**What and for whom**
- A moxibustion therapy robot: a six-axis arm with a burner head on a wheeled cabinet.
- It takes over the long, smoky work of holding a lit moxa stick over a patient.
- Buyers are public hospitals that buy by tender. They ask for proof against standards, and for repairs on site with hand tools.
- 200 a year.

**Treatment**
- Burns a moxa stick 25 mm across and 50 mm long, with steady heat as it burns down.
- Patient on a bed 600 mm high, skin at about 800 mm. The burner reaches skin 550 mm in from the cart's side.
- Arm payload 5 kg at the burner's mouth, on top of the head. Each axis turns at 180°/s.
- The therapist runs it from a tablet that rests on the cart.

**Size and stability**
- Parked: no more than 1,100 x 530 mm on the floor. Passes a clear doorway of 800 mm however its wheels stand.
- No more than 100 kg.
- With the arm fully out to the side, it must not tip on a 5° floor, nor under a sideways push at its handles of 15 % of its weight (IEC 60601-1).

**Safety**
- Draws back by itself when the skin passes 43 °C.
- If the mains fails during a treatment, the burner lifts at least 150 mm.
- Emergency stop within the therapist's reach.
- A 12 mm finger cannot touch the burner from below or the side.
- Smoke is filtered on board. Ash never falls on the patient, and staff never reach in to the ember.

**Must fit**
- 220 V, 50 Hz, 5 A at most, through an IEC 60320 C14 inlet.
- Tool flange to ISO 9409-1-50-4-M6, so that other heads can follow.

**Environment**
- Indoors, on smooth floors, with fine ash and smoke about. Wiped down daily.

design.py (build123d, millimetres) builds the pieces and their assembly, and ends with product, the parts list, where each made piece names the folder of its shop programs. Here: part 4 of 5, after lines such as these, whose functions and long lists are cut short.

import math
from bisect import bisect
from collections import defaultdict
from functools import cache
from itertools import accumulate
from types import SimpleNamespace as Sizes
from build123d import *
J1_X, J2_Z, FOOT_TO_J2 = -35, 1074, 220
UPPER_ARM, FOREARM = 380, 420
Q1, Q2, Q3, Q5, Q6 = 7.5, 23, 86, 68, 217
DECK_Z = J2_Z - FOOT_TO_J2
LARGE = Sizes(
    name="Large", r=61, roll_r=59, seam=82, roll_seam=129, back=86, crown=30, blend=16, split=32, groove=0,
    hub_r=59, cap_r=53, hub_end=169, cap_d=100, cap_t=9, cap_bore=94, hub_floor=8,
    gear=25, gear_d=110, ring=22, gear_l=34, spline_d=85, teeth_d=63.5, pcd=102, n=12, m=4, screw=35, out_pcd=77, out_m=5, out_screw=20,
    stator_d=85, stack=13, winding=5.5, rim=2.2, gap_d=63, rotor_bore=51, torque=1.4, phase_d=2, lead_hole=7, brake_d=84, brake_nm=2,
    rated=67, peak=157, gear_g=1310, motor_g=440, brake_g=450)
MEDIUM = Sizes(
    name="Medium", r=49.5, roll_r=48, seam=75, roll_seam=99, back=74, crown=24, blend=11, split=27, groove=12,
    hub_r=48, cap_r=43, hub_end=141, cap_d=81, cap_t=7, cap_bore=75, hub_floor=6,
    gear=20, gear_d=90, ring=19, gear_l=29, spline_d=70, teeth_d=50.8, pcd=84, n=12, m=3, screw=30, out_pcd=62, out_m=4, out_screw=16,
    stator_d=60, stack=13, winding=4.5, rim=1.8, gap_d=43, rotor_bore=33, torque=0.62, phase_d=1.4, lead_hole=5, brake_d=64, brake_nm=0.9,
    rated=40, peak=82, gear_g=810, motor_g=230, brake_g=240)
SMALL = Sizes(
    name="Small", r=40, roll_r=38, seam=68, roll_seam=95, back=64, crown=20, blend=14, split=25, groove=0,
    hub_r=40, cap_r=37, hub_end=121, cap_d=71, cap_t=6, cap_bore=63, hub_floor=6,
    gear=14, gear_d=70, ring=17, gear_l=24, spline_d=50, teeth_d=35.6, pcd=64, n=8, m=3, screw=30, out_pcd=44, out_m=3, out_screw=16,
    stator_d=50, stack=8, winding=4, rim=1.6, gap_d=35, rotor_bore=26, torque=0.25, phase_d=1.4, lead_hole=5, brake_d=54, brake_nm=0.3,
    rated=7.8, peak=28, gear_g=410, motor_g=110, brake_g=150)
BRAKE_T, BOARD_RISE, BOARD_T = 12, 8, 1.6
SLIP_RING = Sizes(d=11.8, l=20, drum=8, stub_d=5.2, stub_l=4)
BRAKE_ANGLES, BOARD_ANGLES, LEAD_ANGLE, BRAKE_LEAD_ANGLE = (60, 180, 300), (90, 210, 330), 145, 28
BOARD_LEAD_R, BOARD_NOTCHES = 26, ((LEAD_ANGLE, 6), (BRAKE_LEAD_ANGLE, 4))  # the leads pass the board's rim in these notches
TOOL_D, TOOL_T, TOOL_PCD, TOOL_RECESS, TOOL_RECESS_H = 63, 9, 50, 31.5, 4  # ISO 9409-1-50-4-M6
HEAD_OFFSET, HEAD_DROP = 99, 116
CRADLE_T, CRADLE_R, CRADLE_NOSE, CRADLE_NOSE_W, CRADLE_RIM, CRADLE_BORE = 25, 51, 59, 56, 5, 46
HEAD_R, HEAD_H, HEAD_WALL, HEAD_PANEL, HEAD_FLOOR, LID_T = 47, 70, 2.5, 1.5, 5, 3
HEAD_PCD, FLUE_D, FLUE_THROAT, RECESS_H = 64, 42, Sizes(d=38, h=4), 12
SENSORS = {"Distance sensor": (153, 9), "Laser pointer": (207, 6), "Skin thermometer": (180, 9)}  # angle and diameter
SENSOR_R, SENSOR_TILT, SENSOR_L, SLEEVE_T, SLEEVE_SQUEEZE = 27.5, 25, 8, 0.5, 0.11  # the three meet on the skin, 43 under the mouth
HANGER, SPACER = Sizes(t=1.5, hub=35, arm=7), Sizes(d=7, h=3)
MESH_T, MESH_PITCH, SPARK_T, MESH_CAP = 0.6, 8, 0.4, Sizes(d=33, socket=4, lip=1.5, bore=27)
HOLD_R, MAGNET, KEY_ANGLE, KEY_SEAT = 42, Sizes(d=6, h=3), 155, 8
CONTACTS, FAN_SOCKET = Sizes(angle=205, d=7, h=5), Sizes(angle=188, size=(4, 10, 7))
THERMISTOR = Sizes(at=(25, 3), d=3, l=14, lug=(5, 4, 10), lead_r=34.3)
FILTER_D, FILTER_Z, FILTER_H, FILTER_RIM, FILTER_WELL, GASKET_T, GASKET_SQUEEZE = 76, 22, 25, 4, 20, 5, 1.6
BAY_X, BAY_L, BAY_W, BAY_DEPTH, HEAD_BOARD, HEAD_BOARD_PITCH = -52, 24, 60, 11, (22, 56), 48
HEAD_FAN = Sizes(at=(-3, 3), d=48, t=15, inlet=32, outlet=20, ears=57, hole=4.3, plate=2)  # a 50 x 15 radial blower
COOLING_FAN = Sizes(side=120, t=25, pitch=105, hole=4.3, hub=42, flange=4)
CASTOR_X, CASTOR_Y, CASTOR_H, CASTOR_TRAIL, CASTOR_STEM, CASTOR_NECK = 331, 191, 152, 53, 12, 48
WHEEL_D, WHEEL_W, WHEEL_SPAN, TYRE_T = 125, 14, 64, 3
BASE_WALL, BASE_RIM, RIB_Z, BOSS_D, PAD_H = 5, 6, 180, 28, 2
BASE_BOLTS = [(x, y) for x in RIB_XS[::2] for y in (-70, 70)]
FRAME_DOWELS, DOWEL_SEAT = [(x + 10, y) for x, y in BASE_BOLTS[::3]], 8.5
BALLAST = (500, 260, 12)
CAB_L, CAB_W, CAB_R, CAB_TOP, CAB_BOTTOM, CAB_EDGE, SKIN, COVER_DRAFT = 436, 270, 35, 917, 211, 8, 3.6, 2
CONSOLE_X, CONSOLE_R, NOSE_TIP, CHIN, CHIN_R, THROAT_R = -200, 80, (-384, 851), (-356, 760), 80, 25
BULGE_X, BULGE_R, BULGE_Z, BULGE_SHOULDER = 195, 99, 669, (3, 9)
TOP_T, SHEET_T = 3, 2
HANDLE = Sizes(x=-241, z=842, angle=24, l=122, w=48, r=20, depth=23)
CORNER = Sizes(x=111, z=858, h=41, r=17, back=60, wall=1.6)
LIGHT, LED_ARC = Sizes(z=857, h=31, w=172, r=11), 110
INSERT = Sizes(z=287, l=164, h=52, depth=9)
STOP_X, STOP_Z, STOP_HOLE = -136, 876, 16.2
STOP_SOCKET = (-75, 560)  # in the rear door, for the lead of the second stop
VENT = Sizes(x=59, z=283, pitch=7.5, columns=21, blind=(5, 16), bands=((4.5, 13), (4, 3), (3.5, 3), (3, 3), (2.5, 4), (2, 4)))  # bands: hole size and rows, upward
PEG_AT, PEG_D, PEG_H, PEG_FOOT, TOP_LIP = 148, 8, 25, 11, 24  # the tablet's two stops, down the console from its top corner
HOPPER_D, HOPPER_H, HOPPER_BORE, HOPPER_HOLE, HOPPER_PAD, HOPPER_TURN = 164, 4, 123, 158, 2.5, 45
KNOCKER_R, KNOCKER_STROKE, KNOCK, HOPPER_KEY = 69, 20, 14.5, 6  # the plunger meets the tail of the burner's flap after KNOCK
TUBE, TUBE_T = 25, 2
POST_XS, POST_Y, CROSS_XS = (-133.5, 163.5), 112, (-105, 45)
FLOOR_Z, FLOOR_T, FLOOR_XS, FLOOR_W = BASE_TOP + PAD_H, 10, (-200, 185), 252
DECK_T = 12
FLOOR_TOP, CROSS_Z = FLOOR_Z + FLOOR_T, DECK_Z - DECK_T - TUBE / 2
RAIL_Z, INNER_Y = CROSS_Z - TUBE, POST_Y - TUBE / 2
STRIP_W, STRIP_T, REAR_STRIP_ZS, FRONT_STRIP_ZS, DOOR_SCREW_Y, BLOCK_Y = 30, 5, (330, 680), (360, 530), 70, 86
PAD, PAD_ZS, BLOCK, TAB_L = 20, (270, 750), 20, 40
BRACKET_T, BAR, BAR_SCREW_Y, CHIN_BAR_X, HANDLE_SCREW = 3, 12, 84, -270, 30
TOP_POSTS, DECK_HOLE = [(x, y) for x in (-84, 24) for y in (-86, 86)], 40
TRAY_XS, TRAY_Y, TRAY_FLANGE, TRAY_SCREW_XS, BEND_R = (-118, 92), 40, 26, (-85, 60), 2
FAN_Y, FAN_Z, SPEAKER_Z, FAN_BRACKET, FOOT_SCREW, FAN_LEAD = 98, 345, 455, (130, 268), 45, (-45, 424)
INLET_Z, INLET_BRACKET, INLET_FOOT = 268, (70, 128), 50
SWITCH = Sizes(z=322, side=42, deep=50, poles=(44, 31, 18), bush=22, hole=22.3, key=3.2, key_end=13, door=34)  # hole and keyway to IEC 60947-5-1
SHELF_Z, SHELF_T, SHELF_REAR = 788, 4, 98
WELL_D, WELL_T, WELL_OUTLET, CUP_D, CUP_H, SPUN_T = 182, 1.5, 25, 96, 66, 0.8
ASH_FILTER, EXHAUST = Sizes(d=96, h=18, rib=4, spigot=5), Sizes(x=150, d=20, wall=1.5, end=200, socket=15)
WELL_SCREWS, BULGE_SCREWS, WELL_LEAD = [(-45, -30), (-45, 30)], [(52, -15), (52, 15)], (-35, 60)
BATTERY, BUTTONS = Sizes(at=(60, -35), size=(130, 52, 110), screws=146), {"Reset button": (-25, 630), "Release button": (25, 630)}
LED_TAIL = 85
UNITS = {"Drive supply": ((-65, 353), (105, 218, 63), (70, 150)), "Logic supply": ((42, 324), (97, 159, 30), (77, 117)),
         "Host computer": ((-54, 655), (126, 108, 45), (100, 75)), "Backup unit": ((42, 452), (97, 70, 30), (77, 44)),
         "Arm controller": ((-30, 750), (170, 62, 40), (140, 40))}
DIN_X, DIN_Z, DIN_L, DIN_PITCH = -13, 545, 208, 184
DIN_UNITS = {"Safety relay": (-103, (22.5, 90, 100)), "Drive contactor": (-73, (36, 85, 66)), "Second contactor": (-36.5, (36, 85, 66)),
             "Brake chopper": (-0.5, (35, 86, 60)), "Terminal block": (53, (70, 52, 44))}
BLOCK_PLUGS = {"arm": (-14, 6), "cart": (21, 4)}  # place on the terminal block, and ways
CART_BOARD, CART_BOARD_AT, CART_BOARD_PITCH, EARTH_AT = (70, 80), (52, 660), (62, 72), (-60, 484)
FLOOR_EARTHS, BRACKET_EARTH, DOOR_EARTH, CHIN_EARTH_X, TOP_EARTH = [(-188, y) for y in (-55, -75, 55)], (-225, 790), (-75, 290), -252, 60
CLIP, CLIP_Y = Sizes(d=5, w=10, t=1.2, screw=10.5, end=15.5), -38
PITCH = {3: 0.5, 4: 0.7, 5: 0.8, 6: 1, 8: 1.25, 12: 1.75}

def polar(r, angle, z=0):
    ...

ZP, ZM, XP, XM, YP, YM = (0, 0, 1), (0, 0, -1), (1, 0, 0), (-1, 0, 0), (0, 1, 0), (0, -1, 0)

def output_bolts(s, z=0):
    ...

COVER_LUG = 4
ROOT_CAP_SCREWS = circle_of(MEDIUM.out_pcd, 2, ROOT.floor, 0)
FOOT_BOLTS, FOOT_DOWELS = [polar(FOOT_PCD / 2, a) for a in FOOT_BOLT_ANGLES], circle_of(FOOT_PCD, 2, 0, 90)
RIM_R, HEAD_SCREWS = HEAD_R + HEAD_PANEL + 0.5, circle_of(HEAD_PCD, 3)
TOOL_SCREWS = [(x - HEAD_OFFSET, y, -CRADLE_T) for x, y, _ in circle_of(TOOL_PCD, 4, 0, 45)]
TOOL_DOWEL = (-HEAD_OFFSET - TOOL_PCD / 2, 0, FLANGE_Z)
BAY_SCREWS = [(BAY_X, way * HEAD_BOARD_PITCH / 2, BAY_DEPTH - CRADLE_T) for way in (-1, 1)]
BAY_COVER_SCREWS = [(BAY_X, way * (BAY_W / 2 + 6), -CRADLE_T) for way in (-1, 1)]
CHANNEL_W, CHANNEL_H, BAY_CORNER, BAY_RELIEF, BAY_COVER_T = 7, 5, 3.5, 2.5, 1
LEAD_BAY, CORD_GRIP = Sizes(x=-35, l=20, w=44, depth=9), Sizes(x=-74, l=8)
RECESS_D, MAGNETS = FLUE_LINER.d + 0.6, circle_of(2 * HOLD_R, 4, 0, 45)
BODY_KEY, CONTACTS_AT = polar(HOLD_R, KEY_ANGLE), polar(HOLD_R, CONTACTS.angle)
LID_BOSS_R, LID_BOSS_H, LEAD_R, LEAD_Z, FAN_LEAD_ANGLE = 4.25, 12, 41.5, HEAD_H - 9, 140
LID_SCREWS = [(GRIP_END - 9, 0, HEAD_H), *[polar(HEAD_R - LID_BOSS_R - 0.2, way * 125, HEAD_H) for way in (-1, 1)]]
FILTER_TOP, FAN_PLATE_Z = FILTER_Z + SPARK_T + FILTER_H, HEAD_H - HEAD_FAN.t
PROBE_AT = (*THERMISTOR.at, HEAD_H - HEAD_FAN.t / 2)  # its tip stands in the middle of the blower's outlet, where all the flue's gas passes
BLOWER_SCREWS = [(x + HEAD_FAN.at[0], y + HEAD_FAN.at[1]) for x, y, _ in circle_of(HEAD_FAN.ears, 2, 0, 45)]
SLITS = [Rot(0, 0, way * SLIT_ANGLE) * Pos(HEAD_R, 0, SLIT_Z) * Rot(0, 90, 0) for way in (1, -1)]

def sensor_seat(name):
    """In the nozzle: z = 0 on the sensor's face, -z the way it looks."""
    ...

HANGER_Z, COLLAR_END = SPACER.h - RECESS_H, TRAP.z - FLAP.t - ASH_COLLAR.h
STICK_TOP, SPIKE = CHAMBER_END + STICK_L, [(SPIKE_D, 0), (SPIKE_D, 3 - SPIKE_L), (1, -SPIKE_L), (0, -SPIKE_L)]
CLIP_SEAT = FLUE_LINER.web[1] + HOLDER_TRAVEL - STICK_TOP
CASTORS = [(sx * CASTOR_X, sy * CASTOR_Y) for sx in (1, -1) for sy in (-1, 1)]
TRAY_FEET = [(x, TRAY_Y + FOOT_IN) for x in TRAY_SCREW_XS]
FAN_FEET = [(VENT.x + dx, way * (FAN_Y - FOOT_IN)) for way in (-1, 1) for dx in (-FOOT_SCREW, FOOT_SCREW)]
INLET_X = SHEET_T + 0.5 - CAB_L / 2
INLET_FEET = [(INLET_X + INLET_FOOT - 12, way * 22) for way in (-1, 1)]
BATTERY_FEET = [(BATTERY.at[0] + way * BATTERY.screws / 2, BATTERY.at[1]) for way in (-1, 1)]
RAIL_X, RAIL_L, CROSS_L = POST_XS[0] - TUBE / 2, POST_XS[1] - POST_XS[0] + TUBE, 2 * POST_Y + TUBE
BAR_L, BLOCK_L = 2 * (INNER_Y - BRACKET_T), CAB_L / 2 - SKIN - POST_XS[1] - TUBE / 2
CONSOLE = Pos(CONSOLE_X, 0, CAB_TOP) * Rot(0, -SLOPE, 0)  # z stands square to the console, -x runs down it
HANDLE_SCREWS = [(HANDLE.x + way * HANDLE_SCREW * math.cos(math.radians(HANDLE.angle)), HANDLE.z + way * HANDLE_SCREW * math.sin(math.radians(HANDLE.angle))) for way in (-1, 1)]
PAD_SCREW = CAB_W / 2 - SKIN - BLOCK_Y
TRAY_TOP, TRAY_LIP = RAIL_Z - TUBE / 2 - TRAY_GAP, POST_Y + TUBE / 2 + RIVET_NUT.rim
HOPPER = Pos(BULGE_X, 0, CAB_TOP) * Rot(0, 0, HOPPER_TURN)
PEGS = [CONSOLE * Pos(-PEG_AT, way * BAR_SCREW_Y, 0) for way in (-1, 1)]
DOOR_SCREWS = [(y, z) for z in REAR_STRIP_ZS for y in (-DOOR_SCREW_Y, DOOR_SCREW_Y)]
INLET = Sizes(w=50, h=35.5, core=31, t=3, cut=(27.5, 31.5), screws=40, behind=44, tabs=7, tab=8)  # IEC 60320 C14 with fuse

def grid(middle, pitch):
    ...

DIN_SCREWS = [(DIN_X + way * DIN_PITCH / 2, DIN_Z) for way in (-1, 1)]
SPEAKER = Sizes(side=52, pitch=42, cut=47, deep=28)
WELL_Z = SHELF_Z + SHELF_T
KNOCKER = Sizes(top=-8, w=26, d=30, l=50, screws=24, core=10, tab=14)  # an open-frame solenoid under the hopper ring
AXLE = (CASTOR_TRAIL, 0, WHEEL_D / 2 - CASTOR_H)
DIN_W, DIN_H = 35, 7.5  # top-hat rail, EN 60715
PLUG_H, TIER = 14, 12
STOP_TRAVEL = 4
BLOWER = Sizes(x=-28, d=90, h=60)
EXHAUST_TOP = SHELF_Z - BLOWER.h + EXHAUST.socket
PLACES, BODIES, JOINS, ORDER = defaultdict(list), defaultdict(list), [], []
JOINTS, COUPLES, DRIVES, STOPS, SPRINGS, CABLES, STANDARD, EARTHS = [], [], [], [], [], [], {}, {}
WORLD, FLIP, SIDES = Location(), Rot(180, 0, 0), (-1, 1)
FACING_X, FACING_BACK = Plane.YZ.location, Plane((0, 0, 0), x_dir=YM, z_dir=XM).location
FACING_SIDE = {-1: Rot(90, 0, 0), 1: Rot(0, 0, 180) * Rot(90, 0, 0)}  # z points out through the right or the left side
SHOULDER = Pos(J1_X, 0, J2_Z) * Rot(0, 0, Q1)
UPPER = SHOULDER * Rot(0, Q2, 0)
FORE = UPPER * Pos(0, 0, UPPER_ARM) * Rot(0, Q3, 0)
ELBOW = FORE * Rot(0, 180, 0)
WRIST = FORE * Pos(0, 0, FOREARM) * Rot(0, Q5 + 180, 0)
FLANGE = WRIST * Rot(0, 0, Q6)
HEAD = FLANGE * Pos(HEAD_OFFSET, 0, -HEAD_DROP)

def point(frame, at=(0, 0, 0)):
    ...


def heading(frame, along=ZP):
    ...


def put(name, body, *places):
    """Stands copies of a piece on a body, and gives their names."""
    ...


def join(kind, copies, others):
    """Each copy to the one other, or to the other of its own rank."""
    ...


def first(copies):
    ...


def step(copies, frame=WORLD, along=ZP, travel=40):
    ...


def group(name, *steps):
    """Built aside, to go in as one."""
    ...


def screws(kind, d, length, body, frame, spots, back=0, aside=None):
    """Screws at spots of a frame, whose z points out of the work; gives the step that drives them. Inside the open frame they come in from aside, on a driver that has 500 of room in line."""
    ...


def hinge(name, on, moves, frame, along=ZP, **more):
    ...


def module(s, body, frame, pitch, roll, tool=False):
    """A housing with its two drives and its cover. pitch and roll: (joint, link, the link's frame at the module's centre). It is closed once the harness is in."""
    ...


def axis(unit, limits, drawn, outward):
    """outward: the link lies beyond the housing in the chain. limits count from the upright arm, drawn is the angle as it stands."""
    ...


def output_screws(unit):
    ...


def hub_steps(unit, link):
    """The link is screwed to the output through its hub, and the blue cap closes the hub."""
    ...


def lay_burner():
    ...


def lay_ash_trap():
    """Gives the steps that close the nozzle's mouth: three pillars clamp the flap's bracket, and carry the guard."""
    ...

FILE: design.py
def lay_head_body():
    """Body, liner with the stick's holder, filter and lid; magnets hold it on the cradle, and sprung contacts reach its blower and thermistor."""
    body, liner, windows = put("Head body", "head", HEAD), put("Flue liner", "head", HEAD), put("Head window", "head", *[HEAD * slit for slit in SLITS])
    screen, smoke_filter, gasket, fan_plate, lid = (put(name, "head", HEAD * Pos(0, 0, z)) for name, z in (
        ("Spark screen", FILTER_Z), ("Smoke filter", FILTER_Z + SPARK_T), ("Filter gasket", FILTER_TOP - GASKET_SQUEEZE), ("Fan plate", FAN_PLATE_Z), ("Head lid", HEAD_H)))
    fan, socket = put("Smoke fan", "head", HEAD * Pos(*HEAD_FAN.at, FAN_PLATE_Z)), put("Fan socket", "head", HEAD * Rot(0, 0, FAN_SOCKET.angle) * Pos(LEAD_R, 0, LEAD_Z))
    inserts, magnets = put("Insert 3x6", "head", *[HEAD * Pos(at) for at in LID_SCREWS]), put("Magnet", "head", *[HEAD * Pos(at) for at in MAGNETS])
    nuts, pads = put("Lock nut 4", "head", *[HEAD * Pos(*at, FAN_PLATE_Z - HEAD_FAN.plate) * FLIP for at in BLOWER_SCREWS]), put("Contact pads", "head", HEAD * Pos(CONTACTS_AT))
    probe = put("Flue thermistor", "head", HEAD * Pos(PROBE_AT) * FACING_SIDE[-1])
    stick, holder, clip = (put(name, "head", HEAD * Pos(0, 0, STICK_TOP + z)) for name, z in (("Moxa stick", 0), ("Stick holder", 0), ("Holder clip", CLIP_SEAT)))
    join("rests", stick, ["Ash mesh-1"])
    join("press", holder, stick)
    join("glue", probe, lid)
    join("glue", windows + liner + magnets + pads + socket, body)
    join("glue", gasket, fan_plate)
    join("press", inserts, body)
    liner_set = group("liner", first(liner), step(holder, HEAD, ZM, 50), step(clip, HEAD, XM, 12))
    lid_set = group("lid", first(lid), step(probe, HEAD, YM, 8), step(fan, HEAD, ZM, 25), step(fan_plate, HEAD, ZM, 10), screws("Sunk", 4, 25, "head", HEAD * Pos(0, 0, HEAD_H + LID_T), BLOWER_SCREWS),
                    step(nuts, HEAD, ZM, 15), step(gasket, HEAD, ZM, 10))
    return magnets, group("head body", first(body), step(liner_set, HEAD, ZM, 50), step(magnets + pads, HEAD, ZM, 30), step(inserts + socket, HEAD, ZP, 15),
                          *[step([window], HEAD * slit, ZP, 6) for window, slit in zip(windows, SLITS)], step(screen, HEAD, ZP, 55), step(smoke_filter, HEAD, ZP, 55),
                          step(lid_set, HEAD, ZP, 30), screws("Sunk", 3, 8, "head", HEAD * Pos(0, 0, LID_T), LID_SCREWS), step(stick, HEAD, ZM, 20))


def lay_head():
    web, board_frame, under = HEAD * Pos(0, 0, -CRADLE_T), HEAD * Pos(BAY_X, 0, BAY_DEPTH - CRADLE_T) * FLIP, HEAD * FLIP
    cradle, nozzle, burner, (body_magnets, body) = put("Cradle", "head", HEAD), put("Nozzle", "head", web), lay_burner(), lay_head_body()
    spacers = put("Ceramic spacer", "head", *[HEAD * Pos(x, y, -RECESS_H) for x, y, _ in HEAD_SCREWS])
    magnets, contacts = put("Magnet", "head", *[HEAD * Pos(at) * FLIP for at in MAGNETS]), put("Contact pins", "head", HEAD * Pos(CONTACTS_AT) * FLIP)
    grip = put("Cord grip", "head", web * Pos(CORD_GRIP.x, 0, CHANNEL_H / 2))
    board, bay_cover = put("Head board", "head", board_frame), put("Bay cover", "head", web * Pos(0, 0, -BAY_COVER_T))
    dowels = put("Dowel 6x10", "head", HEAD * Pos(TOOL_DOWEL) * Pos(0, 0, -5.5)) + put("Dowel 3x12", "head", HEAD * Pos(BODY_KEY) * Pos(0, 0, -KEY_SEAT))
    join("glue", magnets + contacts + grip, cradle)
    join("magnet", body_magnets, magnets)
    join("press", dowels, cradle)
    fitted = []
    for name, (_, d) in SENSORS.items():
        seat = web * sensor_seat(name)
        sensor, sleeve = put(name, "head", seat), put(f"Sensor sleeve {d}", "head", seat)
        join("press", sleeve * 2, sensor + nozzle)
        fitted.append(step(group(name.lower(), first(sensor), step(sleeve, seat, ZM, 10)), seat, ZM, 30))
    head = group("head", first(cradle), step(dowels + magnets + contacts, HEAD, ZP, 45), step(group("nozzle", first(nozzle), *fitted, *lay_ash_trap()), HEAD, ZM, 10),
                 step(spacers, HEAD, ZP, 20), step(burner, HEAD, ZP, 70), screws("Cap", 3, 25, "head", HEAD * Pos(0, 0, HANGER_Z + HANGER.t), HEAD_SCREWS),
                 step(body, HEAD, ZP, 60), step(board, HEAD, ZM, 15), screws("Cap", 3, 6, "head", board_frame, [(0, y, BOARD_T) for _, y, _ in BAY_SCREWS]))
    return [step(head, HEAD, ZM, 45), screws("Sunk", 6, 14, "head", under, [(x, y, -z) for x, y, z in TOOL_SCREWS]), step(grip, HEAD, ZM, 10), step(bay_cover, HEAD, ZM, 45),
            screws("Button", 3, 6, "head", under, [(x, y, BAY_COVER_T - z) for x, y, z in BAY_COVER_SCREWS])]


def lay_arm():
    """Gives the steps that bolt the shoulder on from under the deck, those that build the arm on it, and its three modules."""
    foot = Pos(J1_X, 0, DECK_Z)
    shoulder = module(LARGE, "shoulder", SHOULDER, ("J2", "upper arm", UPPER), ("J1", "cart", Pos(J1_X, 0, J2_Z)))
    elbow = module(MEDIUM, "elbow", ELBOW, ("J3", "upper arm", UPPER * Pos(0, 0, UPPER_ARM)), ("J4", "forearm", ELBOW))
    wrist = module(SMALL, "wrist", WRIST, ("J5", "forearm", FORE * Pos(0, 0, FOREARM)), ("J6", "head", FLANGE), tool=True)
    for unit, limits, drawn, outward in ((shoulder.roll, 360, Q1, False), (shoulder.pitch, 135, Q2, True), (elbow.pitch, 150, Q3, False),
                                         (elbow.roll, 180, 0, True), (wrist.pitch, 150, Q5, False), (wrist.roll, 360, Q6 - 180, True)):
        axis(unit, limits, drawn, outward)
    pedestal, upper, fore = put("Pedestal", "cart", foot), put("Upper arm", "upper arm", UPPER), put("Forearm", "forearm", FORE)
    root_cap, collar = put("Root cap", "forearm", FORE), put("Collar half", "cart", *[Pos(J1_X, 0, CAB_TOP) * Rot(0, 0, a) for a in (0, 180)])
    join("snap", collar, ["Top cover-1"])
    shoulder_set = group("shoulder module", *shoulder.steps, step(pedestal, WORLD, ZM, 50), output_screws(shoulder.roll))
    elbow_set = group("elbow module", *elbow.steps)
    wrist_set = group("wrist module", *wrist.steps, screws("Cap", 3, 10, "head", wrist.roll.out, output_bolts(SMALL, SMALL.gear_l + TOOL_T - 3.5)))
    foot_screws = screws("Cap", 8, 25, "cart", foot * Pos(0, 0, -DECK_T) * FLIP, FOOT_BOLTS, 200, (0, -250, 0))
    steps = [*[{"put": [half], "path": [(0, 0, 10), (0, 85 * way, 0)]} for half, way in zip(collar, (1, -1))],
             step(upper, UPPER, YM, 20), *hub_steps(shoulder.pitch, upper), step(elbow_set, UPPER, YP, 20), *hub_steps(elbow.pitch, upper),
             step(fore, FORE, ZP, 45), output_screws(elbow.roll), step(root_cap, FORE, ZP, 45), screws("Cap", 3, 8, "forearm", FORE * Pos(0, 0, COVER_LUG), ROOT_CAP_SCREWS),
             step(wrist_set, FORE, YP, 15), *hub_steps(wrist.pitch, fore), *lay_head(), *shoulder.closing, *elbow.closing, *wrist.closing]
    return [step(shoulder_set, WORLD, ZP, 80), foot_screws], steps, (shoulder, elbow, wrist)


# ---- Cart

TRAY = Pos(0, TRAY_Y, 0) * FACING_SIDE[-1]  # x along the cart, y up, z off the tray's face
FAN_BRACKETS = {way: Pos(VENT.x, 0, 0) * Rot(0, 0, 90 + 90 * way) for way in SIDES}
STOP = Pos(STOP_X, -CAB_W / 2, STOP_Z) * FACING_SIDE[-1]
MAINS, MAIN_SWITCH = (Pos(INLET_X, 0, z) * FACING_BACK for z in (INLET_Z, SWITCH.z))
WHEELS, OUT_BEHIND, WELL_FLOOR = [], (-600, 0, 0), Pos(BULGE_X, 0, WELL_Z + WELL_T)
MAINS_CLIP, HARNESS_CLIP = (Plane((x, CLIP_Y, z), x_dir=YP, z_dir=out).location for x, z, out in zip((RAIL_X, RAIL_X + STRIP_T), REAR_STRIP_ZS, (XM, XP)))


def far_side(face):
    """The other face of a sheet, with x turned round."""
    return face * Pos(0, 0, -SHEET_T) * Rot(0, 180, 0)


def clinch_nuts(m, sheet, face, spots):
    nuts = put(f"Clinch nut {m}", "cart", *[far_side(face) * Pos(-x, y) for x, y in spots])
    join("press", nuts, sheet)
    return step(nuts, face, ZM, 10)


def earth_stud(name, face, through=0, head="Button"):
    """A ring terminal and its lock washer on bare metal: under a screw's head, or under a nut if the screw comes through a sheet."""
    EARTHS[name], top = face, face * Pos(0, 0, 1.7)
    stack = [step(put(piece, "cart", face * Pos(0, 0, z)), face, ZP, 12) for piece, z in (("Earth terminal", 0), ("Lock washer", 0.8))]
    if not through:
        return [*stack, screws(head, 4, 8, "cart", top, [(0, 0)])]
    return [screws(head, 4, 10, "cart", face * Pos(0, 0, -through) * FLIP, [(0, 0)]), *stack, step(put("Nut 4", "cart", top), face, ZP, 12)]


def lay_base():
    base, dowels = put("Base", "cart", WORLD), put("Dowel 6x16", "cart", *[Pos(x, y, FLOOR_Z - DOWEL_SEAT) for x, y in FRAME_DOWELS])
    join("press", dowels, base)
    steps = [first(base), step(dowels, travel=15), *[step(put("Ballast", "cart", Pos(0, 0, RIB_Z - k * BALLAST[2])), WORLD, ZM) for k in (1, 2)],
             screws("Cap", 8, 40, "cart", Pos(0, 0, RIB_Z - 2 * BALLAST[2]) * FLIP, BASE_BOLTS)]
    for k, (x, y) in enumerate(CASTORS, 1):
        swivel, top = f"castor {k}", Pos(x, y, CASTOR_H) * Rot(0, 0, 0 if x > 0 else 180)
        copies = put("Castor stem", "cart", top) + put("Castor fork", swivel, top)
        hinge(swivel, "cart", swivel, top)
        for way, twin in zip(SIDES, "ab"):
            wheel, hub = f"wheel {k}{twin}", top * Pos(AXLE) * FACING_SIDE[way] * Pos(0, 0, WHEEL_SPAN / 2 - WHEEL_W)
            copies += put("Castor wheel", wheel, hub) + put("Castor tyre", wheel, hub)
            hinge(wheel, swivel, wheel, Pos(point(hub)), YP)
            WHEELS.append([wheel, copies[-1]])
        steps.append(step(copies, WORLD, ZM, 25))
    return steps


def tab_seat(end, way, z):
    """On the rear (end = -1) or front post of a side: z = 0 where the cover's pad lies, z out along the cart, x towards the post."""
    return Plane((POST_XS[end > 0] - end * (TUBE / 2 + SHEET_T), way * BLOCK_Y, z), x_dir=(0, way, 0), z_dir=(end, 0, 0)).location


def lay_frame():
    """The weldment, and what is fitted to it on the bench."""
    floor_plate, deck = put("Floor plate", "cart", Pos(0, 0, FLOOR_Z)), put("Deck", "cart", Pos(0, 0, DECK_Z - DECK_T))
    rear, front = (put("Post", "cart", *[Pos(x, way * POST_Y, FLOOR_TOP) * Rot(0, 0, 90 + 90 * way) for way in SIDES]) for x in POST_XS)
    rails = put("Side rail", "cart", *[Pos(RAIL_X, way * POST_Y, RAIL_Z) * Rot(0, 90, 0) for way in SIDES])
    crosses = put("Cross tube", "cart", *[Pos(x, CROSS_L / 2, CROSS_Z) * Rot(90, 0, 0) for x in CROSS_XS])
    rear_braces = put("Brace", "cart", *[Pos(RAIL_X + STRIP_T, 0, z) * Rot(0, -90, 0) for z in REAR_STRIP_ZS])
    front_braces = put("Brace", "cart", *[Pos(RAIL_X + RAIL_L - STRIP_T, 0, z) * Rot(0, 90, 0) for z in FRONT_STRIP_ZS])
    brackets = put("Console bracket", "cart", *[Pos(0, y, 0) * Rot(90, 0, 0) for y in (BRACKET_T - INNER_Y, INNER_Y)])
    bars = put("Console bar", "cart", *[at * Pos(0, BAR_L / 2, 0) * Rot(90, 0, 0) for at in (CONSOLE * Pos(-PEG_AT, 0, -TOP_T - BAR / 2), Pos(CHIN_BAR_X, 0, CHIN[1] + SHEET_T + BAR / 2))])
    shelf, dowels = put("Shelf", "cart", Pos(BULGE_X, 0, SHELF_Z)), put("Dowel 6x16", "cart", *[Pos(J1_X + x, y, DECK_Z - DOWEL_SEAT) for x, y, _ in FOOT_DOWELS])
    tabs = {end: put("Cover tab", "cart", *[tab_seat(end, way, z) for z in PAD_ZS for way in SIDES]) for end in SIDES}
    join("weld", tabs[-1], rear)
    join("weld", tabs[1], front)
    join("weld", rear + front, floor_plate)
    join("weld", rear + front + brackets, rails)
    join("weld", crosses, deck)
    join("press", dowels, deck)
    rivet_nuts = put("Rivet nut", "cart", *[Pos(x, POST_Y + TUBE / 2, RAIL_Z) * FACING_SIDE[1] for x in TRAY_SCREW_XS])
    join("crimp", rivet_nuts, rails[1:])
    fitted = [step(rivet_nuts, WORLD, YP, 15)]
    for way, name in zip(SIDES, ("for chin", "for top")):
        fitted += earth_stud(name, Pos(BRACKET_EARTH[0], way * (INNER_Y - BRACKET_T), BRACKET_EARTH[1]) * FACING_SIDE[-way], BRACKET_T)
    for clip in (MAINS_CLIP, HARNESS_CLIP):
        fitted += [step(put("Cable clip", "cart", clip), clip, ZP, 10), screws("Button", 4, 8, "cart", clip, [(CLIP.screw, 0, 2 * CLIP.t)])]
    for copies, others in ((crosses, rails), (rear_braces, rear), (front_braces + shelf, front), (bars, brackets)):
        for other in others:
            join("weld", copies, [other])
    return group("frame", first(floor_plate), step(rear + front), *[step(tabs[end], WORLD, (-end, 0, 0), 10) for end in SIDES],
                 step(rear_braces, WORLD, XM), step(front_braces, WORLD, XP), step(shelf), step(rails), step(crosses), step(deck),
                 step(brackets, WORLD, XM), step(bars, WORLD, XM, 120), step(dowels, travel=15), *fitted)


def lay_tray():
    tray, behind = put("Tray", "cart", WORLD), far_side(TRAY)
    units = [put(name, "cart", TRAY * Pos(*middle))[0] for name, (middle, _, _) in UNITS.items()]
    rail = put("Mounting rail", "cart", TRAY * Pos(DIN_X, DIN_Z))
    clipped = [put(name, "cart", TRAY * Pos(x, DIN_Z))[0] for name, (x, _) in DIN_UNITS.items()]
    board_spots = grid(CART_BOARD_AT, CART_BOARD_PITCH)
    posts, board = put("Standoff 3x8", "cart", *[TRAY * Pos(*at) for at in board_spots]), put("Cart board", "cart", TRAY * Pos(*CART_BOARD_AT, BOARD_RISE))
    join("snap", clipped, rail)
    return group("tray", first(tray), clinch_nuts(4, tray, TRAY, [*DIN_SCREWS, EARTH_AT]), clinch_nuts(3, tray, TRAY, board_spots),
                 step(units, TRAY), screws("Button", 4, 6, "cart", behind, [(-x, z) for middle, _, pitch in UNITS.values() for x, z in grid(middle, pitch)]),
                 step(rail, TRAY), screws("Button", 4, 6, "cart", TRAY * Pos(0, 0, 1), DIN_SCREWS), step(clipped, TRAY), step(posts, TRAY), step(board, TRAY),
                 screws("Cap", 3, 6, "cart", TRAY * Pos(0, 0, BOARD_RISE + BOARD_T), board_spots), *earth_stud("tray", TRAY * Pos(*EARTH_AT)))


def fan_face(way):
    return FAN_BRACKETS[way] * Pos(0, -FAN_Y - SHEET_T, 0) * FACING_SIDE[-1]


def lay_fan_bracket(way):
    """The right fan draws air in, the left one blows it out."""
    face, bracket = fan_face(way), put("Fan bracket", "cart", FAN_BRACKETS[way])
    fan_spots, speaker_spots = grid((0, FAN_Z), [COOLING_FAN.pitch] * 2), grid((0, SPEAKER_Z), [SPEAKER.pitch] * 2)
    fan = put("Cooling fan", "cart", face * (Pos(0, FAN_Z) if way < 0 else Pos(0, FAN_Z, COOLING_FAN.t) * FLIP))
    nuts = [step(put("Lock nut 4", "cart", *[face * Pos(x, y, COOLING_FAN.flange) for x, y in fan_spots if side * x > 0]), face, (side, 0, 0), 15) for side in SIDES]
    return group(f"fan bracket {way:+}", first(bracket), clinch_nuts(3, bracket, face, speaker_spots), step(put("Grommet 12", "cart", face * Pos(*FAN_LEAD)), face, ZP, 10),
                 step(fan + put("Speaker", "cart", face * Pos(0, SPEAKER_Z)), face), *nuts, screws("Button", 4, 12, "cart", far_side(face), fan_spots),
                 screws("Button", 3, 6, "cart", face * Pos(0, 0, 2), speaker_spots))


def lay_front_cover():
    """A long driver reaches its lower screws through the rear door, and its upper ones through the hopper."""
    cover, band = put("Front cover", "cart", WORLD), put("Light band", "cart", Pos(BULGE_X, 0, LIGHT.z))
    insert = put("Front insert", "cart", Pos(CAB_L / 2 - SKIN, 0, INSERT.z) * FACING_X)
    spots = [(way * BLOCK_Y, z) for z in FRONT_STRIP_ZS for way in SIDES]
    blocks = put("Cover block", "cart", *[Pos(RAIL_X + RAIL_L, y, z) * FACING_X for y, z in spots])
    under_shelf = Pos(BULGE_X, 0, SHELF_Z)
    bracket, nuts = put("Bulge bracket", "cart", under_shelf), put("Insert 4x6", "cart", *[under_shelf * Pos(*at) for at in BULGE_SCREWS])
    join("glue", band + insert + blocks + bracket, cover)
    join("press", nuts, bracket)
    bracket_set = group("bulge bracket", first(bracket), step(nuts, travel=10))
    front = group("front", first(cover), step(band + insert + blocks, WORLD, XM, 90), step(bracket_set, WORLD, XM, 120))
    return [step(front, WORLD, XP, 90), screws("Cap", 5, 16, "cart", Pos(RAIL_X + RAIL_L - STRIP_T, 0, 0) * FACING_BACK, spots, CAB_L),
            screws("Button", 4, 12, "cart", WELL_FLOOR, BULGE_SCREWS, 130)]

def lay_side_cover(way):
    """Its pads are bonded while they are screwed to the frame's tabs."""
    name, out = "Left cover" if way > 0 else "Right cover", (0, way, 0)
    inward = Rot(90 * way, 0, 0)  # z points into the cabinet
    tabs = [tab_seat(end, way, z) for end in SIDES for z in PAD_ZS]
    cover, inserts = put(name, "cart", WORLD), put("Insert 4x6", "cart", *tabs)
    pads = put("Cover pad", "cart", *[tab * Pos(PAD_SCREW, 0, -PAD / 2) * Rot(0, -90, 0) for tab in tabs])
    corner = put("Corner pocket", "cart", Pos(0, 0, CORNER.z) * Rot(90 + 90 * way, 0, 0))
    handle = put("Handle pocket", "cart", Pos(HANDLE.x, way * CAB_W / 2, HANDLE.z) * Rot(0, -HANDLE.angle, 0) * FACING_SIDE[way])
    join("glue", pads + corner, cover)
    join("press", inserts, pads)
    steps = [first(cover), step(pads, inward), step(inserts[:2], WORLD, XM, 10), step(inserts[2:], WORLD, XP, 10), step(corner, WORLD, out, 85)]
    if way < 0:
        body, head, nut = put("Stop button", "cart", STOP), put("Stop button head", "stop button", STOP), put("Stop button nut", "cart", STOP * Pos(0, 0, -SKIN))
        steps += [step(body + head, STOP), step(nut, STOP, ZM, 30)]
        JOINTS.append({"name": "stop", "type": "slide", "on": "cart", "moves": "stop button", "at": point(STOP), "axis": heading(STOP, ZM), "range": [0, STOP_TRAVEL], "holds_by": body + head})
        STOPS.extend({"joint": "stop", "at": at, "between": head + body} for at in (0, STOP_TRAVEL))
    return [step(group(name.lower(), *steps), WORLD, out, 85), *[screws("Cap", 4, 8, "cart", tab, [(0, 0, SHEET_T)], 100) for tab in tabs],
            step(handle, WORLD, out, 45), screws("Tapping", 3.5, 13, "cart", Pos(0, way * (INNER_Y - BRACKET_T), 0) * inward, [(x, way * z) for x, z in HANDLE_SCREWS], 10, (-200, 0, -100))]


def lay_top_cover():
    cover, hopper, seat = put("Top cover", "cart", WORLD), put("Hopper ring", "cart", HOPPER), HOPPER * Pos(KNOCKER_R, 0, KNOCKER.top)
    frame, plunger = put("Knocker", "cart", seat), put("Knocker plunger", "knocker", seat)
    posts, pegs = put("Standoff 4x60", "cart", *[Pos(x, y, DECK_Z) for x, y in TOP_POSTS]), put("Tablet stop", "cart", *PEGS)
    join("glue", hopper, cover)  # on acrylic tape, which also keeps ash from creeping under it
    JOINTS.append({"name": "knock", "type": "slide", "on": "cart", "moves": "knocker", "at": point(seat), "axis": ZP, "range": [0, KNOCKER_STROKE]})
    STOPS.extend({"joint": "knock", "at": at, "between": plunger + frame} for at in (0, KNOCKER_STROKE))
    DRIVES.append({"joint": "knock", "by": frame + plunger, "rated": 3, "peak": 10, "speed": 300, "brake": False})
    top = group("top", first(cover), *earth_stud("top", CONSOLE * Pos(-TOP_EARTH, 0, -TOP_T) * FLIP * Rot(0, 0, -90), TOP_T, "Sunk"),
                step(hopper, travel=60), step(frame + plunger, WORLD, ZM, 45),
                screws("Cap", 3, 6, "cart", seat * Pos(0, KNOCKER.d / 2 + 3, -KNOCKER.l / 2) * FACING_SIDE[1], [(0, way * KNOCKER.screws / 2) for way in SIDES]))
    return [step(posts), step(top), screws("Sunk", 4, 10, "cart", Pos(0, 0, CAB_TOP), TOP_POSTS), step(pegs, CONSOLE, ZP, 15)]


def lay_chassis():
    """The base takes its ballast while it lies upside down, then the frame with the ash station, on two dowels."""
    base, frame = lay_base(), lay_frame()
    well, strip = put("Ash well", "cart", Pos(BULGE_X, 0, WELL_Z)), put("Light strip", "cart", Pos(BULGE_X, 0, LIGHT.z) * Rot(0, 0, -LED_ARC / 2))
    blower, pipe = put("Ash blower", "cart", Pos(BULGE_X + BLOWER.x, 0, SHELF_Z)), put("Exhaust pipe", "cart", Pos(EXHAUST.x, 0, 0))
    join("glue", strip + pipe, well + blower)
    station = group("frame and ash station", first(frame), step(well, travel=30), step(put("Grommet 14", "cart", WELL_FLOOR * Pos(*WELL_LEAD)), travel=10), step(blower, WORLD, ZM),
                    screws("Button", 4, 10, "cart", WELL_FLOOR, WELL_SCREWS), step(pipe, WORLD, ZM, EXHAUST_TOP - EXHAUST.end), step(strip, WORLD, XP))
    return [*base, step(station), screws("Cap", 8, 25, "cart", Pos(0, 0, FLOOR_TOP), BASE_BOLTS, 200, OUT_BEHIND), *lay_top_cover()]


def lay_ash_cup():
    """All three lift out by hand."""
    cartridge, cup = put("Ash filter", "cart", WELL_FLOOR), put("Ash cup", "cart", WELL_FLOOR * Pos(0, 0, ASH_FILTER.h + ASH_FILTER.rib))
    funnel = put("Ash funnel", "cart", Pos(BULGE_X, 0, CAB_TOP + HOPPER_H))
    join("rests", cartridge + cup + funnel, ["Ash well-1", *cartridge, "Hopper ring-1"])
    return [step(cartridge, travel=140), step(cup, travel=115), step(funnel, travel=60)]


def lay_cabinet():
    tray, feet = lay_tray(), Pos(0, 0, FLOOR_TOP + SHEET_T)
    bracket, ears = put("Inlet bracket", "cart", WORLD), [(way * INLET.screws / 2, 0) for way in SIDES]
    inlet = group("inlet", first(bracket), clinch_nuts(3, bracket, MAINS, ears), step(put("Mains inlet", "cart", MAINS), MAINS, ZP, 55),
                  screws("Button", 3, 8, "cart", MAINS * Pos(0, 0, INLET.t), ears), step(put("Main switch", "cart", MAIN_SWITCH), MAINS, ZM, 30),
                  step(put("Main switch nut", "cart", MAIN_SWITCH * Pos(0, 0, 4)), MAINS, ZP, 25))
    earths = [s for name, at in zip(("for tray", "for door", "mains"), FLOOR_EARTHS) for s in earth_stud(name, Pos(*at, FLOOR_TOP))]
    return [step(tray, WORLD, YP, 200), screws("Button", 4, 12, "cart", Pos(0, TRAY_LIP + SHEET_T, RAIL_Z) * FACING_SIDE[1], [(-x, 0) for x in TRAY_SCREW_XS]),
            {"put": put("Battery", "cart", Pos(*BATTERY.at, FLOOR_TOP)), "path": [(0, 0, 12), (0, -160, 0)]}, screws("Button", 5, 10, "cart", feet, BATTERY_FEET, 10, (0, -250, 0)),
            *[step(lay_fan_bracket(way), WORLD, (0, way, 0), 70) for way in SIDES], step(inlet, WORLD, XM, 60), screws("Button", 5, 10, "cart", feet, INLET_FEET, 0, (0, -250, 0)),
            screws("Button", 5, 10, "cart", feet, TRAY_FEET + FAN_FEET, 10, OUT_BEHIND), *earths,
            *lay_side_cover(-1), *lay_side_cover(1), *lay_front_cover(), *lay_ash_cup()]


def lay_rear():
    """Closed last, over the wiring."""
    chin = group("chin", first(put("Chin", "cart", WORLD)), *earth_stud("chin", Pos(CHIN_EARTH_X, 0, CHIN[1] + SHEET_T) * Rot(0, 0, -90), SHEET_T))
    seats = [Pos(-CAB_L / 2, y, z) * FACING_BACK for y, z in (*BUTTONS.values(), STOP_SOCKET)]
    buttons, nuts = [put(name, "cart", seat)[0] for name, seat in zip((*BUTTONS, "Stop socket"), seats)], put("Stop button nut", "cart", *[seat * Pos(0, 0, -SHEET_T) for seat in seats])
    door = group("door", first(put("Rear door", "cart", WORLD)), *earth_stud("door", Pos(SHEET_T - CAB_L / 2, *DOOR_EARTH) * FACING_X, SHEET_T),
                 step(buttons, WORLD, XM), step(nuts, WORLD, XP))
    return [step(chin, WORLD, (-0.6, 0, -0.8)), screws("Button", 5, 10, "cart", Pos(CHIN_BAR_X, 0, CHIN[1]) * FLIP, [(0, way * BAR_SCREW_Y) for way in SIDES]),
            step(put("Standoff 5x70", "cart", *[Pos(RAIL_X, y, z) * FACING_BACK for y, z in DOOR_SCREWS]), WORLD, XM, 15),
            step(door, WORLD, XM, 70), screws("Button", 5, 10, "cart", Pos(-CAB_L / 2, 0, 0) * FACING_BACK, DOOR_SCREWS)]


# ---------------------------------------------------------------- Wiring

BUS_SOCKET, SIGNAL_SOCKET, MOTOR_SOCKET, BRAKE_SOCKET = (7, 19), (12.5, 17.5), (-22, -3), (22, -2)  # on the drive board
HEAD_SOCKETS = {"Bus": (-7.5, 0), "Distance sensor": (7.5, -14), "Flue thermistor": (7.5, -7), "Skin thermometer": (7.5, 0), "Laser pointer": (7.5, 7), "Smoke fan": (7.5, 13.5)}
# The harness: two FEP cores of 1.5 mm2, 2.1 across, and in their gussets four of 0.14 mm2, loose in a PTFE braid, rated for torsion.
# It twists freely from grip to grip, along a whole link. The jumpers are the same cores without the braid
J1_LOOP = Sizes(x=-129, ys=(25, -15), top=800, z=360)  # under J1 it hangs in a loop: 1.07 m from grip to clip, 340 degrees a metre at the end of the range
HARNESS_D, JUMPER_D, HEAD_CABLE_D, SOCKET_PITCH, MOTOR_PITCH, LEAD_LOOP = 5, 4.2, 3, 2.5, 3.5, 18
RED, BLACK, BROWN, BLUE, EARTH, GREY = "red plastic", "black plastic", "brown plastic", "blue plastic", "#7fb81e plastic", "grey plastic"


def along(body, frame, *spots):
    return [(body, Vector(*point(frame, at))) for at in spots]


def cable(d, finish, corners):
    """Runs straight from corner to corner, and round each on a radius of a little over three diameters."""
    ways = [(b - a).normalized() for (_, a), (_, b) in zip(corners, corners[1:])]
    through = [(*corners[0], ways[0])]
    for (body, at), before, after in zip(corners[1:], ways, ways[1:]):
        lead = 3.3 * d * math.tan(math.radians(before.get_angle(after)) / 2)
        through += [(body, at - before * lead, before), (body, at + after * lead, after)] if lead > 0.1 else [(body, at, after)]
    through.append((*corners[-1], ways[-1]))
    CABLES.append({"d": d, "finish": finish, "through": [[body, [round(v, 2) for v in at], [round(v, 4) for v in way]] for body, at, way in through]})


def pair(d, apart, corners):
    """A red and a black wire side by side, each half of apart off the line."""
    for way, finish in zip(SIDES, (RED, BLACK)):
        cable(d, finish, [(body, at + Vector(*apart) * (way / 2)) for body, at in corners])


def drive_leads(unit):
    """Phases and brake lead pass the board's rim, and come down into their plugs on its outer face."""
    s, (x, y) = unit.s, MOTOR_SOCKET
    rim, start = max(s.lead_r, BOARD_LEAD_R), s.board_z - s.stack_end + s.winding
    for k, finish in enumerate((RED, BLACK, BLUE), -1):
        side, pin = -k * (s.phase_d + 0.1), y + k * MOTOR_PITCH
        outward = [(s.lead_r, side, 2 - BOARD_RISE - BRAKE_T), (rim, side, -BOARD_RISE)] if rim > s.lead_r else []
        rising = along(unit.housing, unit.board * Rot(0, 0, -LEAD_ANGLE), (s.lead_r, side, start), *outward, (rim, side, LEAD_LOOP))
        cable(s.phase_d, finish, rising + along(unit.housing, unit.board, (x, pin, LEAD_LOOP), (x, pin, BOARD_T)))
    (x, y), high = BRAKE_SOCKET, LEAD_LOOP - 4
    for way, finish in zip(SIDES, (RED, BLACK)):
        rising = along(unit.housing, unit.board * Rot(0, 0, -BRAKE_LEAD_ANGLE), (BOARD_LEAD_R, 0.6 * way, -BOARD_RISE), (BOARD_LEAD_R, 0.6 * way, high))
        cable(1, finish, rising + along(unit.housing, unit.board, (x, y + way, high), (x, y + way, BOARD_T)))


def module_ways(m):
    """From each board's socket to the mouth of the other joint's tube, and the jumper between the boards."""
    s, (x, r) = m.s, BUS_SOCKET
    low, back = BOARD_T - s.roll_z - s.board_z, BOARD_T - s.pitch_z - s.board_z
    cable(JUMPER_D, GREY, along(m.body, m.frame, (x, back, r), (x + 3, 38, r), (x, r, low + 22), (x, r, low)))
    for unit in (m.pitch, m.roll):
        drive_leads(unit)
    if m.roll.link == "head":  # the head takes no 48 V, and its cable ends on the slip ring's rotor
        (u, v), end = SIGNAL_SOCKET, along(m.body, m.roll.seat, (0, 0, s.tube_end - SLIP_RING.stub_l))
    else:
        (u, v), end = BUS_SOCKET, along(m.roll.link, m.roll.out, (0, 0, s.gear_l))
    to_roll = along(m.body, m.frame, (-u, back, v), (-u, 40, v), (0, 40, low + 27), (0, 0, low + 10.5)) + end
    to_pitch = along(m.body, m.frame, (-x, r, low), (0, back + 22, 0)) + along(m.pitch.link, m.pitch.out, (0, 0, s.gear_l))
    return Sizes(roll=to_roll, pitch=to_pitch)


def terminal(name, k):
    """On the tray: the k-th of a cased unit's terminals, or (row, column) on a unit of the rail; rows 2 and -2 are the inner tier."""
    if name in UNITS:
        (x, z), (_, h, deep), _ = UNITS[name]
        return (x + 10 * k - 25, TRAY_Y - deep + 2, z + h / 2 - 9)
    x, (w, h, deep) = DIN_UNITS[name]
    return (x + 7 * (k[1] - (int(w / 7) - 1) / 2), TRAY_Y - DIN_H + 6 - deep, DIN_Z + math.copysign(h / 2 - 7 - (abs(k[0]) - 1) * TIER, k[0]))


WAYS = {name: k for k, name in enumerate(("48 V", "arm 0 V", "arm 24 V", "release", "arm CAN H", "arm CAN L", "24 V", "0 V", "CAN H", "CAN L"))}


def block_way(name, k=0):
    """The terminal block's lower row takes wires; k counts on from the way that is named."""
    return terminal("Terminal block", (-1, WAYS[name] + k))


def block_plug(name):
    """Its upper row takes two keyed plugs."""
    _, y, z = terminal("Terminal block", (1, 0))
    return (DIN_UNITS["Terminal block"][0] + BLOCK_PLUGS[name][0], y - PLUG_H, z)


def in_clip(clip):
    return point(clip, (0, 0, CLIP.t + CLIP.d / 2))


def out_to(lane, at):
    return [at, (at[0], lane, at[2])]


def cart_socket(x, z):
    return (CART_BOARD_AT[0] + x, TRAY_Y - BOARD_RISE - BOARD_T, CART_BOARD_AT[1] + z)


CART_SOCKETS = {"supply": (-15, -33), "right fan": (2, -33), "left fan": (16, -33), "right speaker": (29, -20), "left speaker": (29, -8),
                "blower": (29, 6), "knocker": (29, 20), "light": (12, 33), "audio": (-12, 33)}


def wire_cabinet():
    def run(d, finish, *spots):
        cable(d, finish, along("cart", WORLD, *spots))

    def twin(*spots):
        pair(1.2, (0.9, 0.9, 0.9), along("cart", WORLD, *spots))

    def link(d, finish, lane, a, b):
        run(d, finish, *out_to(lane, a), *out_to(lane, b)[::-1])

    socket = lambda name: cart_socket(*CART_SOCKETS[name])
    lug = lambda name: [point(EARTHS[name], (14, 0, z)) for z in (0.8, 22)]
    tab = lambda k: (INLET_X + INLET.behind + INLET.tab - 1, INLET.tabs * (k - 1), INLET_Z)
    riser, _, clip_z = in_clip(MAINS_CLIP)
    for k, finish in enumerate((BROWN, BLUE)):
        lane, end = CLIP_Y + 2.5 * k - 1.25, terminal("Drive supply", k)
        x, side = INLET_X + SWITCH.poles[k], SWITCH.side / 2
        run(2.5, finish, tab(k), (riser, *tab(k)[1:]), (riser, side + 14 + 4 * k, 296), (x, side + 14 + 4 * k, SWITCH.z), (x, side, SWITCH.z))
        run(2.5, finish, *out_to(lane, (x, -side, SWITCH.z)), (x, lane, clip_z - 30), (riser, lane, clip_z - 30), (riser, lane, end[2] + 20), *out_to(lane, end)[::-1])
        link(2.5, finish, -45 - 3 * k, end, terminal("Logic supply", k))
    run(2.5, EARTH, tab(2), (riser, *tab(2)[1:]), (riser, 45, INLET_Z), *lug("mains")[::-1])
    run(2.5, EARTH, *lug("for tray"), (-160, -55, 290), (-160, -55, EARTH_AT[1]), *out_to(-55, lug("tray")[0])[::-1])
    run(2.5, EARTH, *lug("door"), (-195, -50, 470), (-180, -88, 470), (-174, -88, 275), *lug("for door")[::-1])
    for cover, sag in (("chin", (-235, -40, 840)), ("top", (-190, 45, 810))):
        run(2.5, EARTH, *lug(cover), sag, *lug(f"for {cover}")[::-1])
    link(2.5, EARTH, -33, lug("tray")[0], terminal("Drive supply", 2))
    link(2.5, EARTH, -30, lug("tray")[0], terminal("Logic supply", 2))
    for k, (finish, bus) in enumerate(((RED, "yellow plastic"), (BLACK, GREY))):
        link(3, finish, -52 - 4 * k, terminal("Drive supply", 4 + k), terminal("Drive contactor", (-1, k)))
        link(3, finish, -42 - 4 * k, terminal("Drive contactor", (1, k)), terminal("Second contactor", (1, k)))
        link(3, finish, -42 - 4 * k, terminal("Second contactor", (-1, k)), terminal("Brake chopper", (-1, k)))
        link(3, finish, -36 - 4 * k, terminal("Brake chopper", (-1, 3 + k)), block_way("48 V", k))
        link(2.5, finish, -6 - 3 * k, terminal("Logic supply", 4 + k), terminal("Backup unit", k))
        link(2.5, finish, -24 - 3 * k, terminal("Backup unit", 4 + k), block_way("24 V", k))
        link(2, finish, -78 - 3 * k, block_way("24 V", k), terminal("Safety relay", (-2, k)))
        link(3, GREY, -76 - 4 * k, terminal("Safety relay", (1, 1 + k)), terminal(("Drive contactor", "Second contactor")[k], (1, 3)))
        run(2, finish, *out_to(-30 - 3 * k, terminal("Backup unit", 4 + k)), (94, -30 - 3 * k, 500), (94, -30 - 3 * k, 640), *out_to(-30 - 3 * k, terminal("Host computer", k))[::-1])
        link(2, finish, -14 - 3 * k, terminal("Host computer", k), terminal("Arm controller", k))
        link(1.5, bus, -56 - 2 * k, terminal("Arm controller", 4 + k), block_way("arm CAN H", k))
        link(1.5, bus, -14 - 2 * k, block_way("arm CAN H", k), block_way("CAN H", k))
    link(2.5, BLACK, -20, block_way("arm 0 V"), block_way("0 V"))
    link(2, RED, -28, block_way("24 V"), block_way("arm 24 V"))
    link(3, RED, -61, terminal("Backup unit", 3), terminal("Drive contactor", (-1, 0)))
    (x, y, z), lane, top = terminal("Backup unit", 2), BATTERY.at[1], FLOOR_TOP + BATTERY.size[2]
    run(2.5, BLACK, *out_to(lane, (x + 1.3, y, z)), (x + 1.3, lane, top))
    pole = lambda side, high: [(INLET_X + SWITCH.poles[2], *at) for at in ((-47, high), (side, high), (side, SWITCH.z + SWITCH.side / 2))]
    run(2.5, RED, (x - 20, lane, top), (x - 20, lane, 362), (x - 60, -47, 362), *pole(-8, 362))  # the battery's plus passes the main switch
    run(2.5, RED, *out_to(-47, (x - 1.3, y, z)), (x - 1.3, -47, 370), *pole(8, 370))
    run(2, GREY, *out_to(-44, terminal("Backup unit", 6)), (94, -44, 500), (94, -44, 640), *out_to(-44, terminal("Host computer", 2))[::-1])  # mains failure, and shut-down
    link(3, GREY, -76, terminal("Safety relay", (2, 2)), terminal("Arm controller", 2))
    link(2, GREY, -73, terminal("Safety relay", (-1, 2)), terminal("Drive contactor", (-1, 3)))  # the loop through both mirror contacts
    link(2, GREY, -38, terminal("Drive contactor", (-1, 4)), terminal("Second contactor", (-1, 3)))
    link(2, GREY, -70, terminal("Second contactor", (-1, 4)), terminal("Safety relay", (-2, 2)))
    for (y, z), end, lane in zip(BUTTONS.values(), (terminal("Safety relay", (-1, 0)), block_way("release")), (-76, -86)):  # two cores each, with slack for the door
        run(3, GREY, (25 - CAB_L / 2, y, z), (-172, y, z), (-172, y, 400), (-165, lane + 10, 400), (-160, lane, 492), (end[0] - 25, lane, 492), *out_to(lane, end)[::-1])
    y, z = STOP_SOCKET  # four cores, with slack for the door
    run(3, "yellow plastic", (25 - CAB_L / 2, y, z), (-180, y, z), (-180, y, 640), (-158, y, 640), (-158, y, 571), *out_to(y, terminal("Safety relay", (2, 0)))[::-1])
    link(4, BLUE, -26, terminal("Host computer", 3), terminal("Arm controller", 3))
    link(3.5, GREY, -34, block_plug("cart"), socket("supply"))
    link(3, BLACK, -16, terminal("Host computer", 5), socket("audio"))
    run(4, "yellow plastic", *out_to(-82, terminal("Safety relay", (1, 0))), (STOP_X + 6, -68, 720), (STOP_X, -68, STOP_Z), point(STOP, (0, 0, -28)))
    for way, side in zip(SIDES, ("right", "left")):
        face = fan_face(way)
        hole, fan, magnet = point(face, FAN_LEAD + (-20,)), point(face, FAN_LEAD + (12,)), point(face, (0, SPEAKER_Z, -SPEAKER.deep))
        for name, ends in ((f"{side} fan", [hole, fan, point(face, (-10, FAN_LEAD[1], 12)), point(face, (0, FAN_Z + COOLING_FAN.side / 2 - 0.5, 12))]), (f"{side} speaker", [(magnet[0], way * 58, magnet[2]), magnet])):
            x, _, z = socket(name)
            round_tray = [(TRAY_XS[1] + 12, 12, z - 25), (TRAY_XS[1] + 12, 58, z - 50)] if way > 0 else [(x + 20, -58, z - 60)]
            twin(*out_to(12, socket(name)), *round_tray, *ends)
    twin(*out_to(14, socket("blower")), (BULGE_X + BLOWER.x - 32, 18, SHELF_Z - BLOWER.h - 30), (BULGE_X + BLOWER.x - 32, 18, SHELF_Z - BLOWER.h))
    lead_x, coil = BULGE_X + WELL_LEAD[0], point(HOPPER, (KNOCKER_R, 0, KNOCKER.top - KNOCKER.l))
    twin(*out_to(18, socket("knocker")), (TRAY_XS[1] + 6, 18, 655), (TRAY_XS[1] + 14, WELL_LEAD[1], 655), (lead_x, WELL_LEAD[1], 700), (lead_x, WELL_LEAD[1], 825),
         (BULGE_X + 10, 70, 835), (coil[0], coil[1], 845), coil)
    for k, finish in enumerate((RED, BLACK, BLUE), -1):  # the light's 24 V and the returns of its two colours
        (x, y, z), off = socket("light"), 1.5 * k
        plug = point(Pos(BULGE_X, 0, LIGHT.z), polar(WELL_D / 2 + 1.5, LED_ARC / 2 - 2 + off, -LED_TAIL))
        run(1.2, finish, *out_to(20 + off, (x + SOCKET_PITCH * k, y, z)), (TRAY_XS[1] + 5 + off, 20 + off, 715), (TRAY_XS[1] + 9 + off, 62, 730 + off), (BULGE_X, 78 + off, 745 + off), (*plug[:2], 755), plug)


def wire_arm(modules):
    shoulder, elbow, wrist = map(module_ways, modules)
    (x, y, z), plug = in_clip(HARNESS_CLIP), block_plug("arm")
    down, up = ((J1_LOOP.x, lane) for lane in J1_LOOP.ys)
    loop = [(J1_X, 0, J1_LOOP.top), (*down, J1_LOOP.top), (*down, J1_LOOP.z), (*up, J1_LOOP.z), (*up, z - 100), (x, y, z - 30)]
    to_block = [*loop, (x, y, z + 35), (plug[0], y, z + 35), *out_to(y, plug)[::-1]]
    cable(HARNESS_D, BLACK, shoulder.roll + along("cart", WORLD, *to_block))
    cable(HARNESS_D, BLACK, shoulder.pitch + along("upper arm", UPPER, (0, -126, 0), (0, -128, 180), (0, -114, 310), (0, -111, UPPER_ARM)) + elbow.pitch[::-1])
    cable(HARNESS_D, BLACK, elbow.roll + along("forearm", FORE, (0, 0, 158), (0, -52, 174), (0, -77, 250), (0, -92, 330), (0, -98, FOREARM)) + wrist.pitch[::-1])
    channel, parts = CHANNEL_H / 2 - CRADLE_T, BAY_DEPTH - CRADLE_T - BOARD_T
    socket = lambda name, z: (BAY_X + HEAD_SOCKETS[name][0], -HEAD_SOCKETS[name][1], z)
    cable(HEAD_CABLE_D, BLACK, wrist.roll)
    from_slip_ring = along("head", modules[-1].roll.out, (0, 0, SMALL.tube_end + SLIP_RING.l))
    cable(HEAD_CABLE_D, BLACK, from_slip_ring + along("head", HEAD, (-HEAD_OFFSET, 0, channel), (BAY_X - BAY_L / 2, 0, channel), socket("Bus", parts - 4)))
    ends = {name: point(Pos(0, 0, -CRADLE_T) * sensor_seat(name), (0, 0, SENSOR_L)) for name in SENSORS}
    ends |= {name: (CONTACTS_AT[0], CONTACTS_AT[1] + way, -CONTACTS.h) for name, way in (("Smoke fan", -1), ("Flue thermistor", 1))}
    for name, end in ends.items():  # flat leads
        cable(0.8, GREY, along("head", HEAD, socket(name, parts), socket(name, 1.5 - CRADLE_T), (*end[:2], 1.5 - CRADLE_T), end))
    plug = lambda way: point(Rot(0, 0, FAN_SOCKET.angle), (LEAD_R, way * FAN_SOCKET.size[1] / 2, LEAD_Z))
    cable(1.6, GREY, along("head", HEAD, (*CONTACTS_AT[:2], CONTACTS.h), (*CONTACTS_AT[:2], LEAD_Z), plug(1)))
    slack = lambda r: [polar(r, FAN_LEAD_ANGLE + a, z) for a, z in ((25, LEAD_Z), (25, 30), (0, 30), (0, LEAD_Z))]  # lets the lid be lifted and unplugged
    cable(1.6, GREY, along("head", HEAD, plug(-1), *slack(LEAD_R), polar(HEAD_FAN.d / 2 + math.hypot(*HEAD_FAN.at), FAN_LEAD_ANGLE, LEAD_Z)))
    round_blower = [polar(THERMISTOR.lead_r, a, LEAD_Z - 1.5) for a in range(FAN_LEAD_ANGLE, 20, -16)]
    beside = [*slack(LEAD_R - 1.3)[:-1], polar(LEAD_R - 1.3, FAN_LEAD_ANGLE, LEAD_Z - 1.5)]
    cable(0.8, GREY, along("head", HEAD, plug(-1), *beside, *round_blower, (PROBE_AT[0], PROBE_AT[1] + 5, PROBE_AT[2]), PROBE_AT))


def placed(name, piece):
    return [place * piece for place in PLACES[name]]


# ---------------------------------------------------------------- Materials, finishes and bought units

WHITE, SKY, STONE = "#f1f2f2 paint", "#7cc0dc paint", "#a4a7a9 paint"
ALUMINIUM, CASTING, SHEET, STEEL, STAINLESS, NYLON = "aluminium 6061-T6", "aluminium A356", "aluminium 5052-H32", "mild steel S235", "stainless steel 304", "PA12"


def thread(male, d, start, end, pitch=None):
    return {"male": male, "d": d, "pitch": pitch or PITCH[d], "from": list(start), "to": list(end)}


def bores(d, spots, depth):
    """Threads that run along z from these spots."""
    return [thread(False, d, (x, y, z), (x, y, z + depth)) for x, y, z in spots]
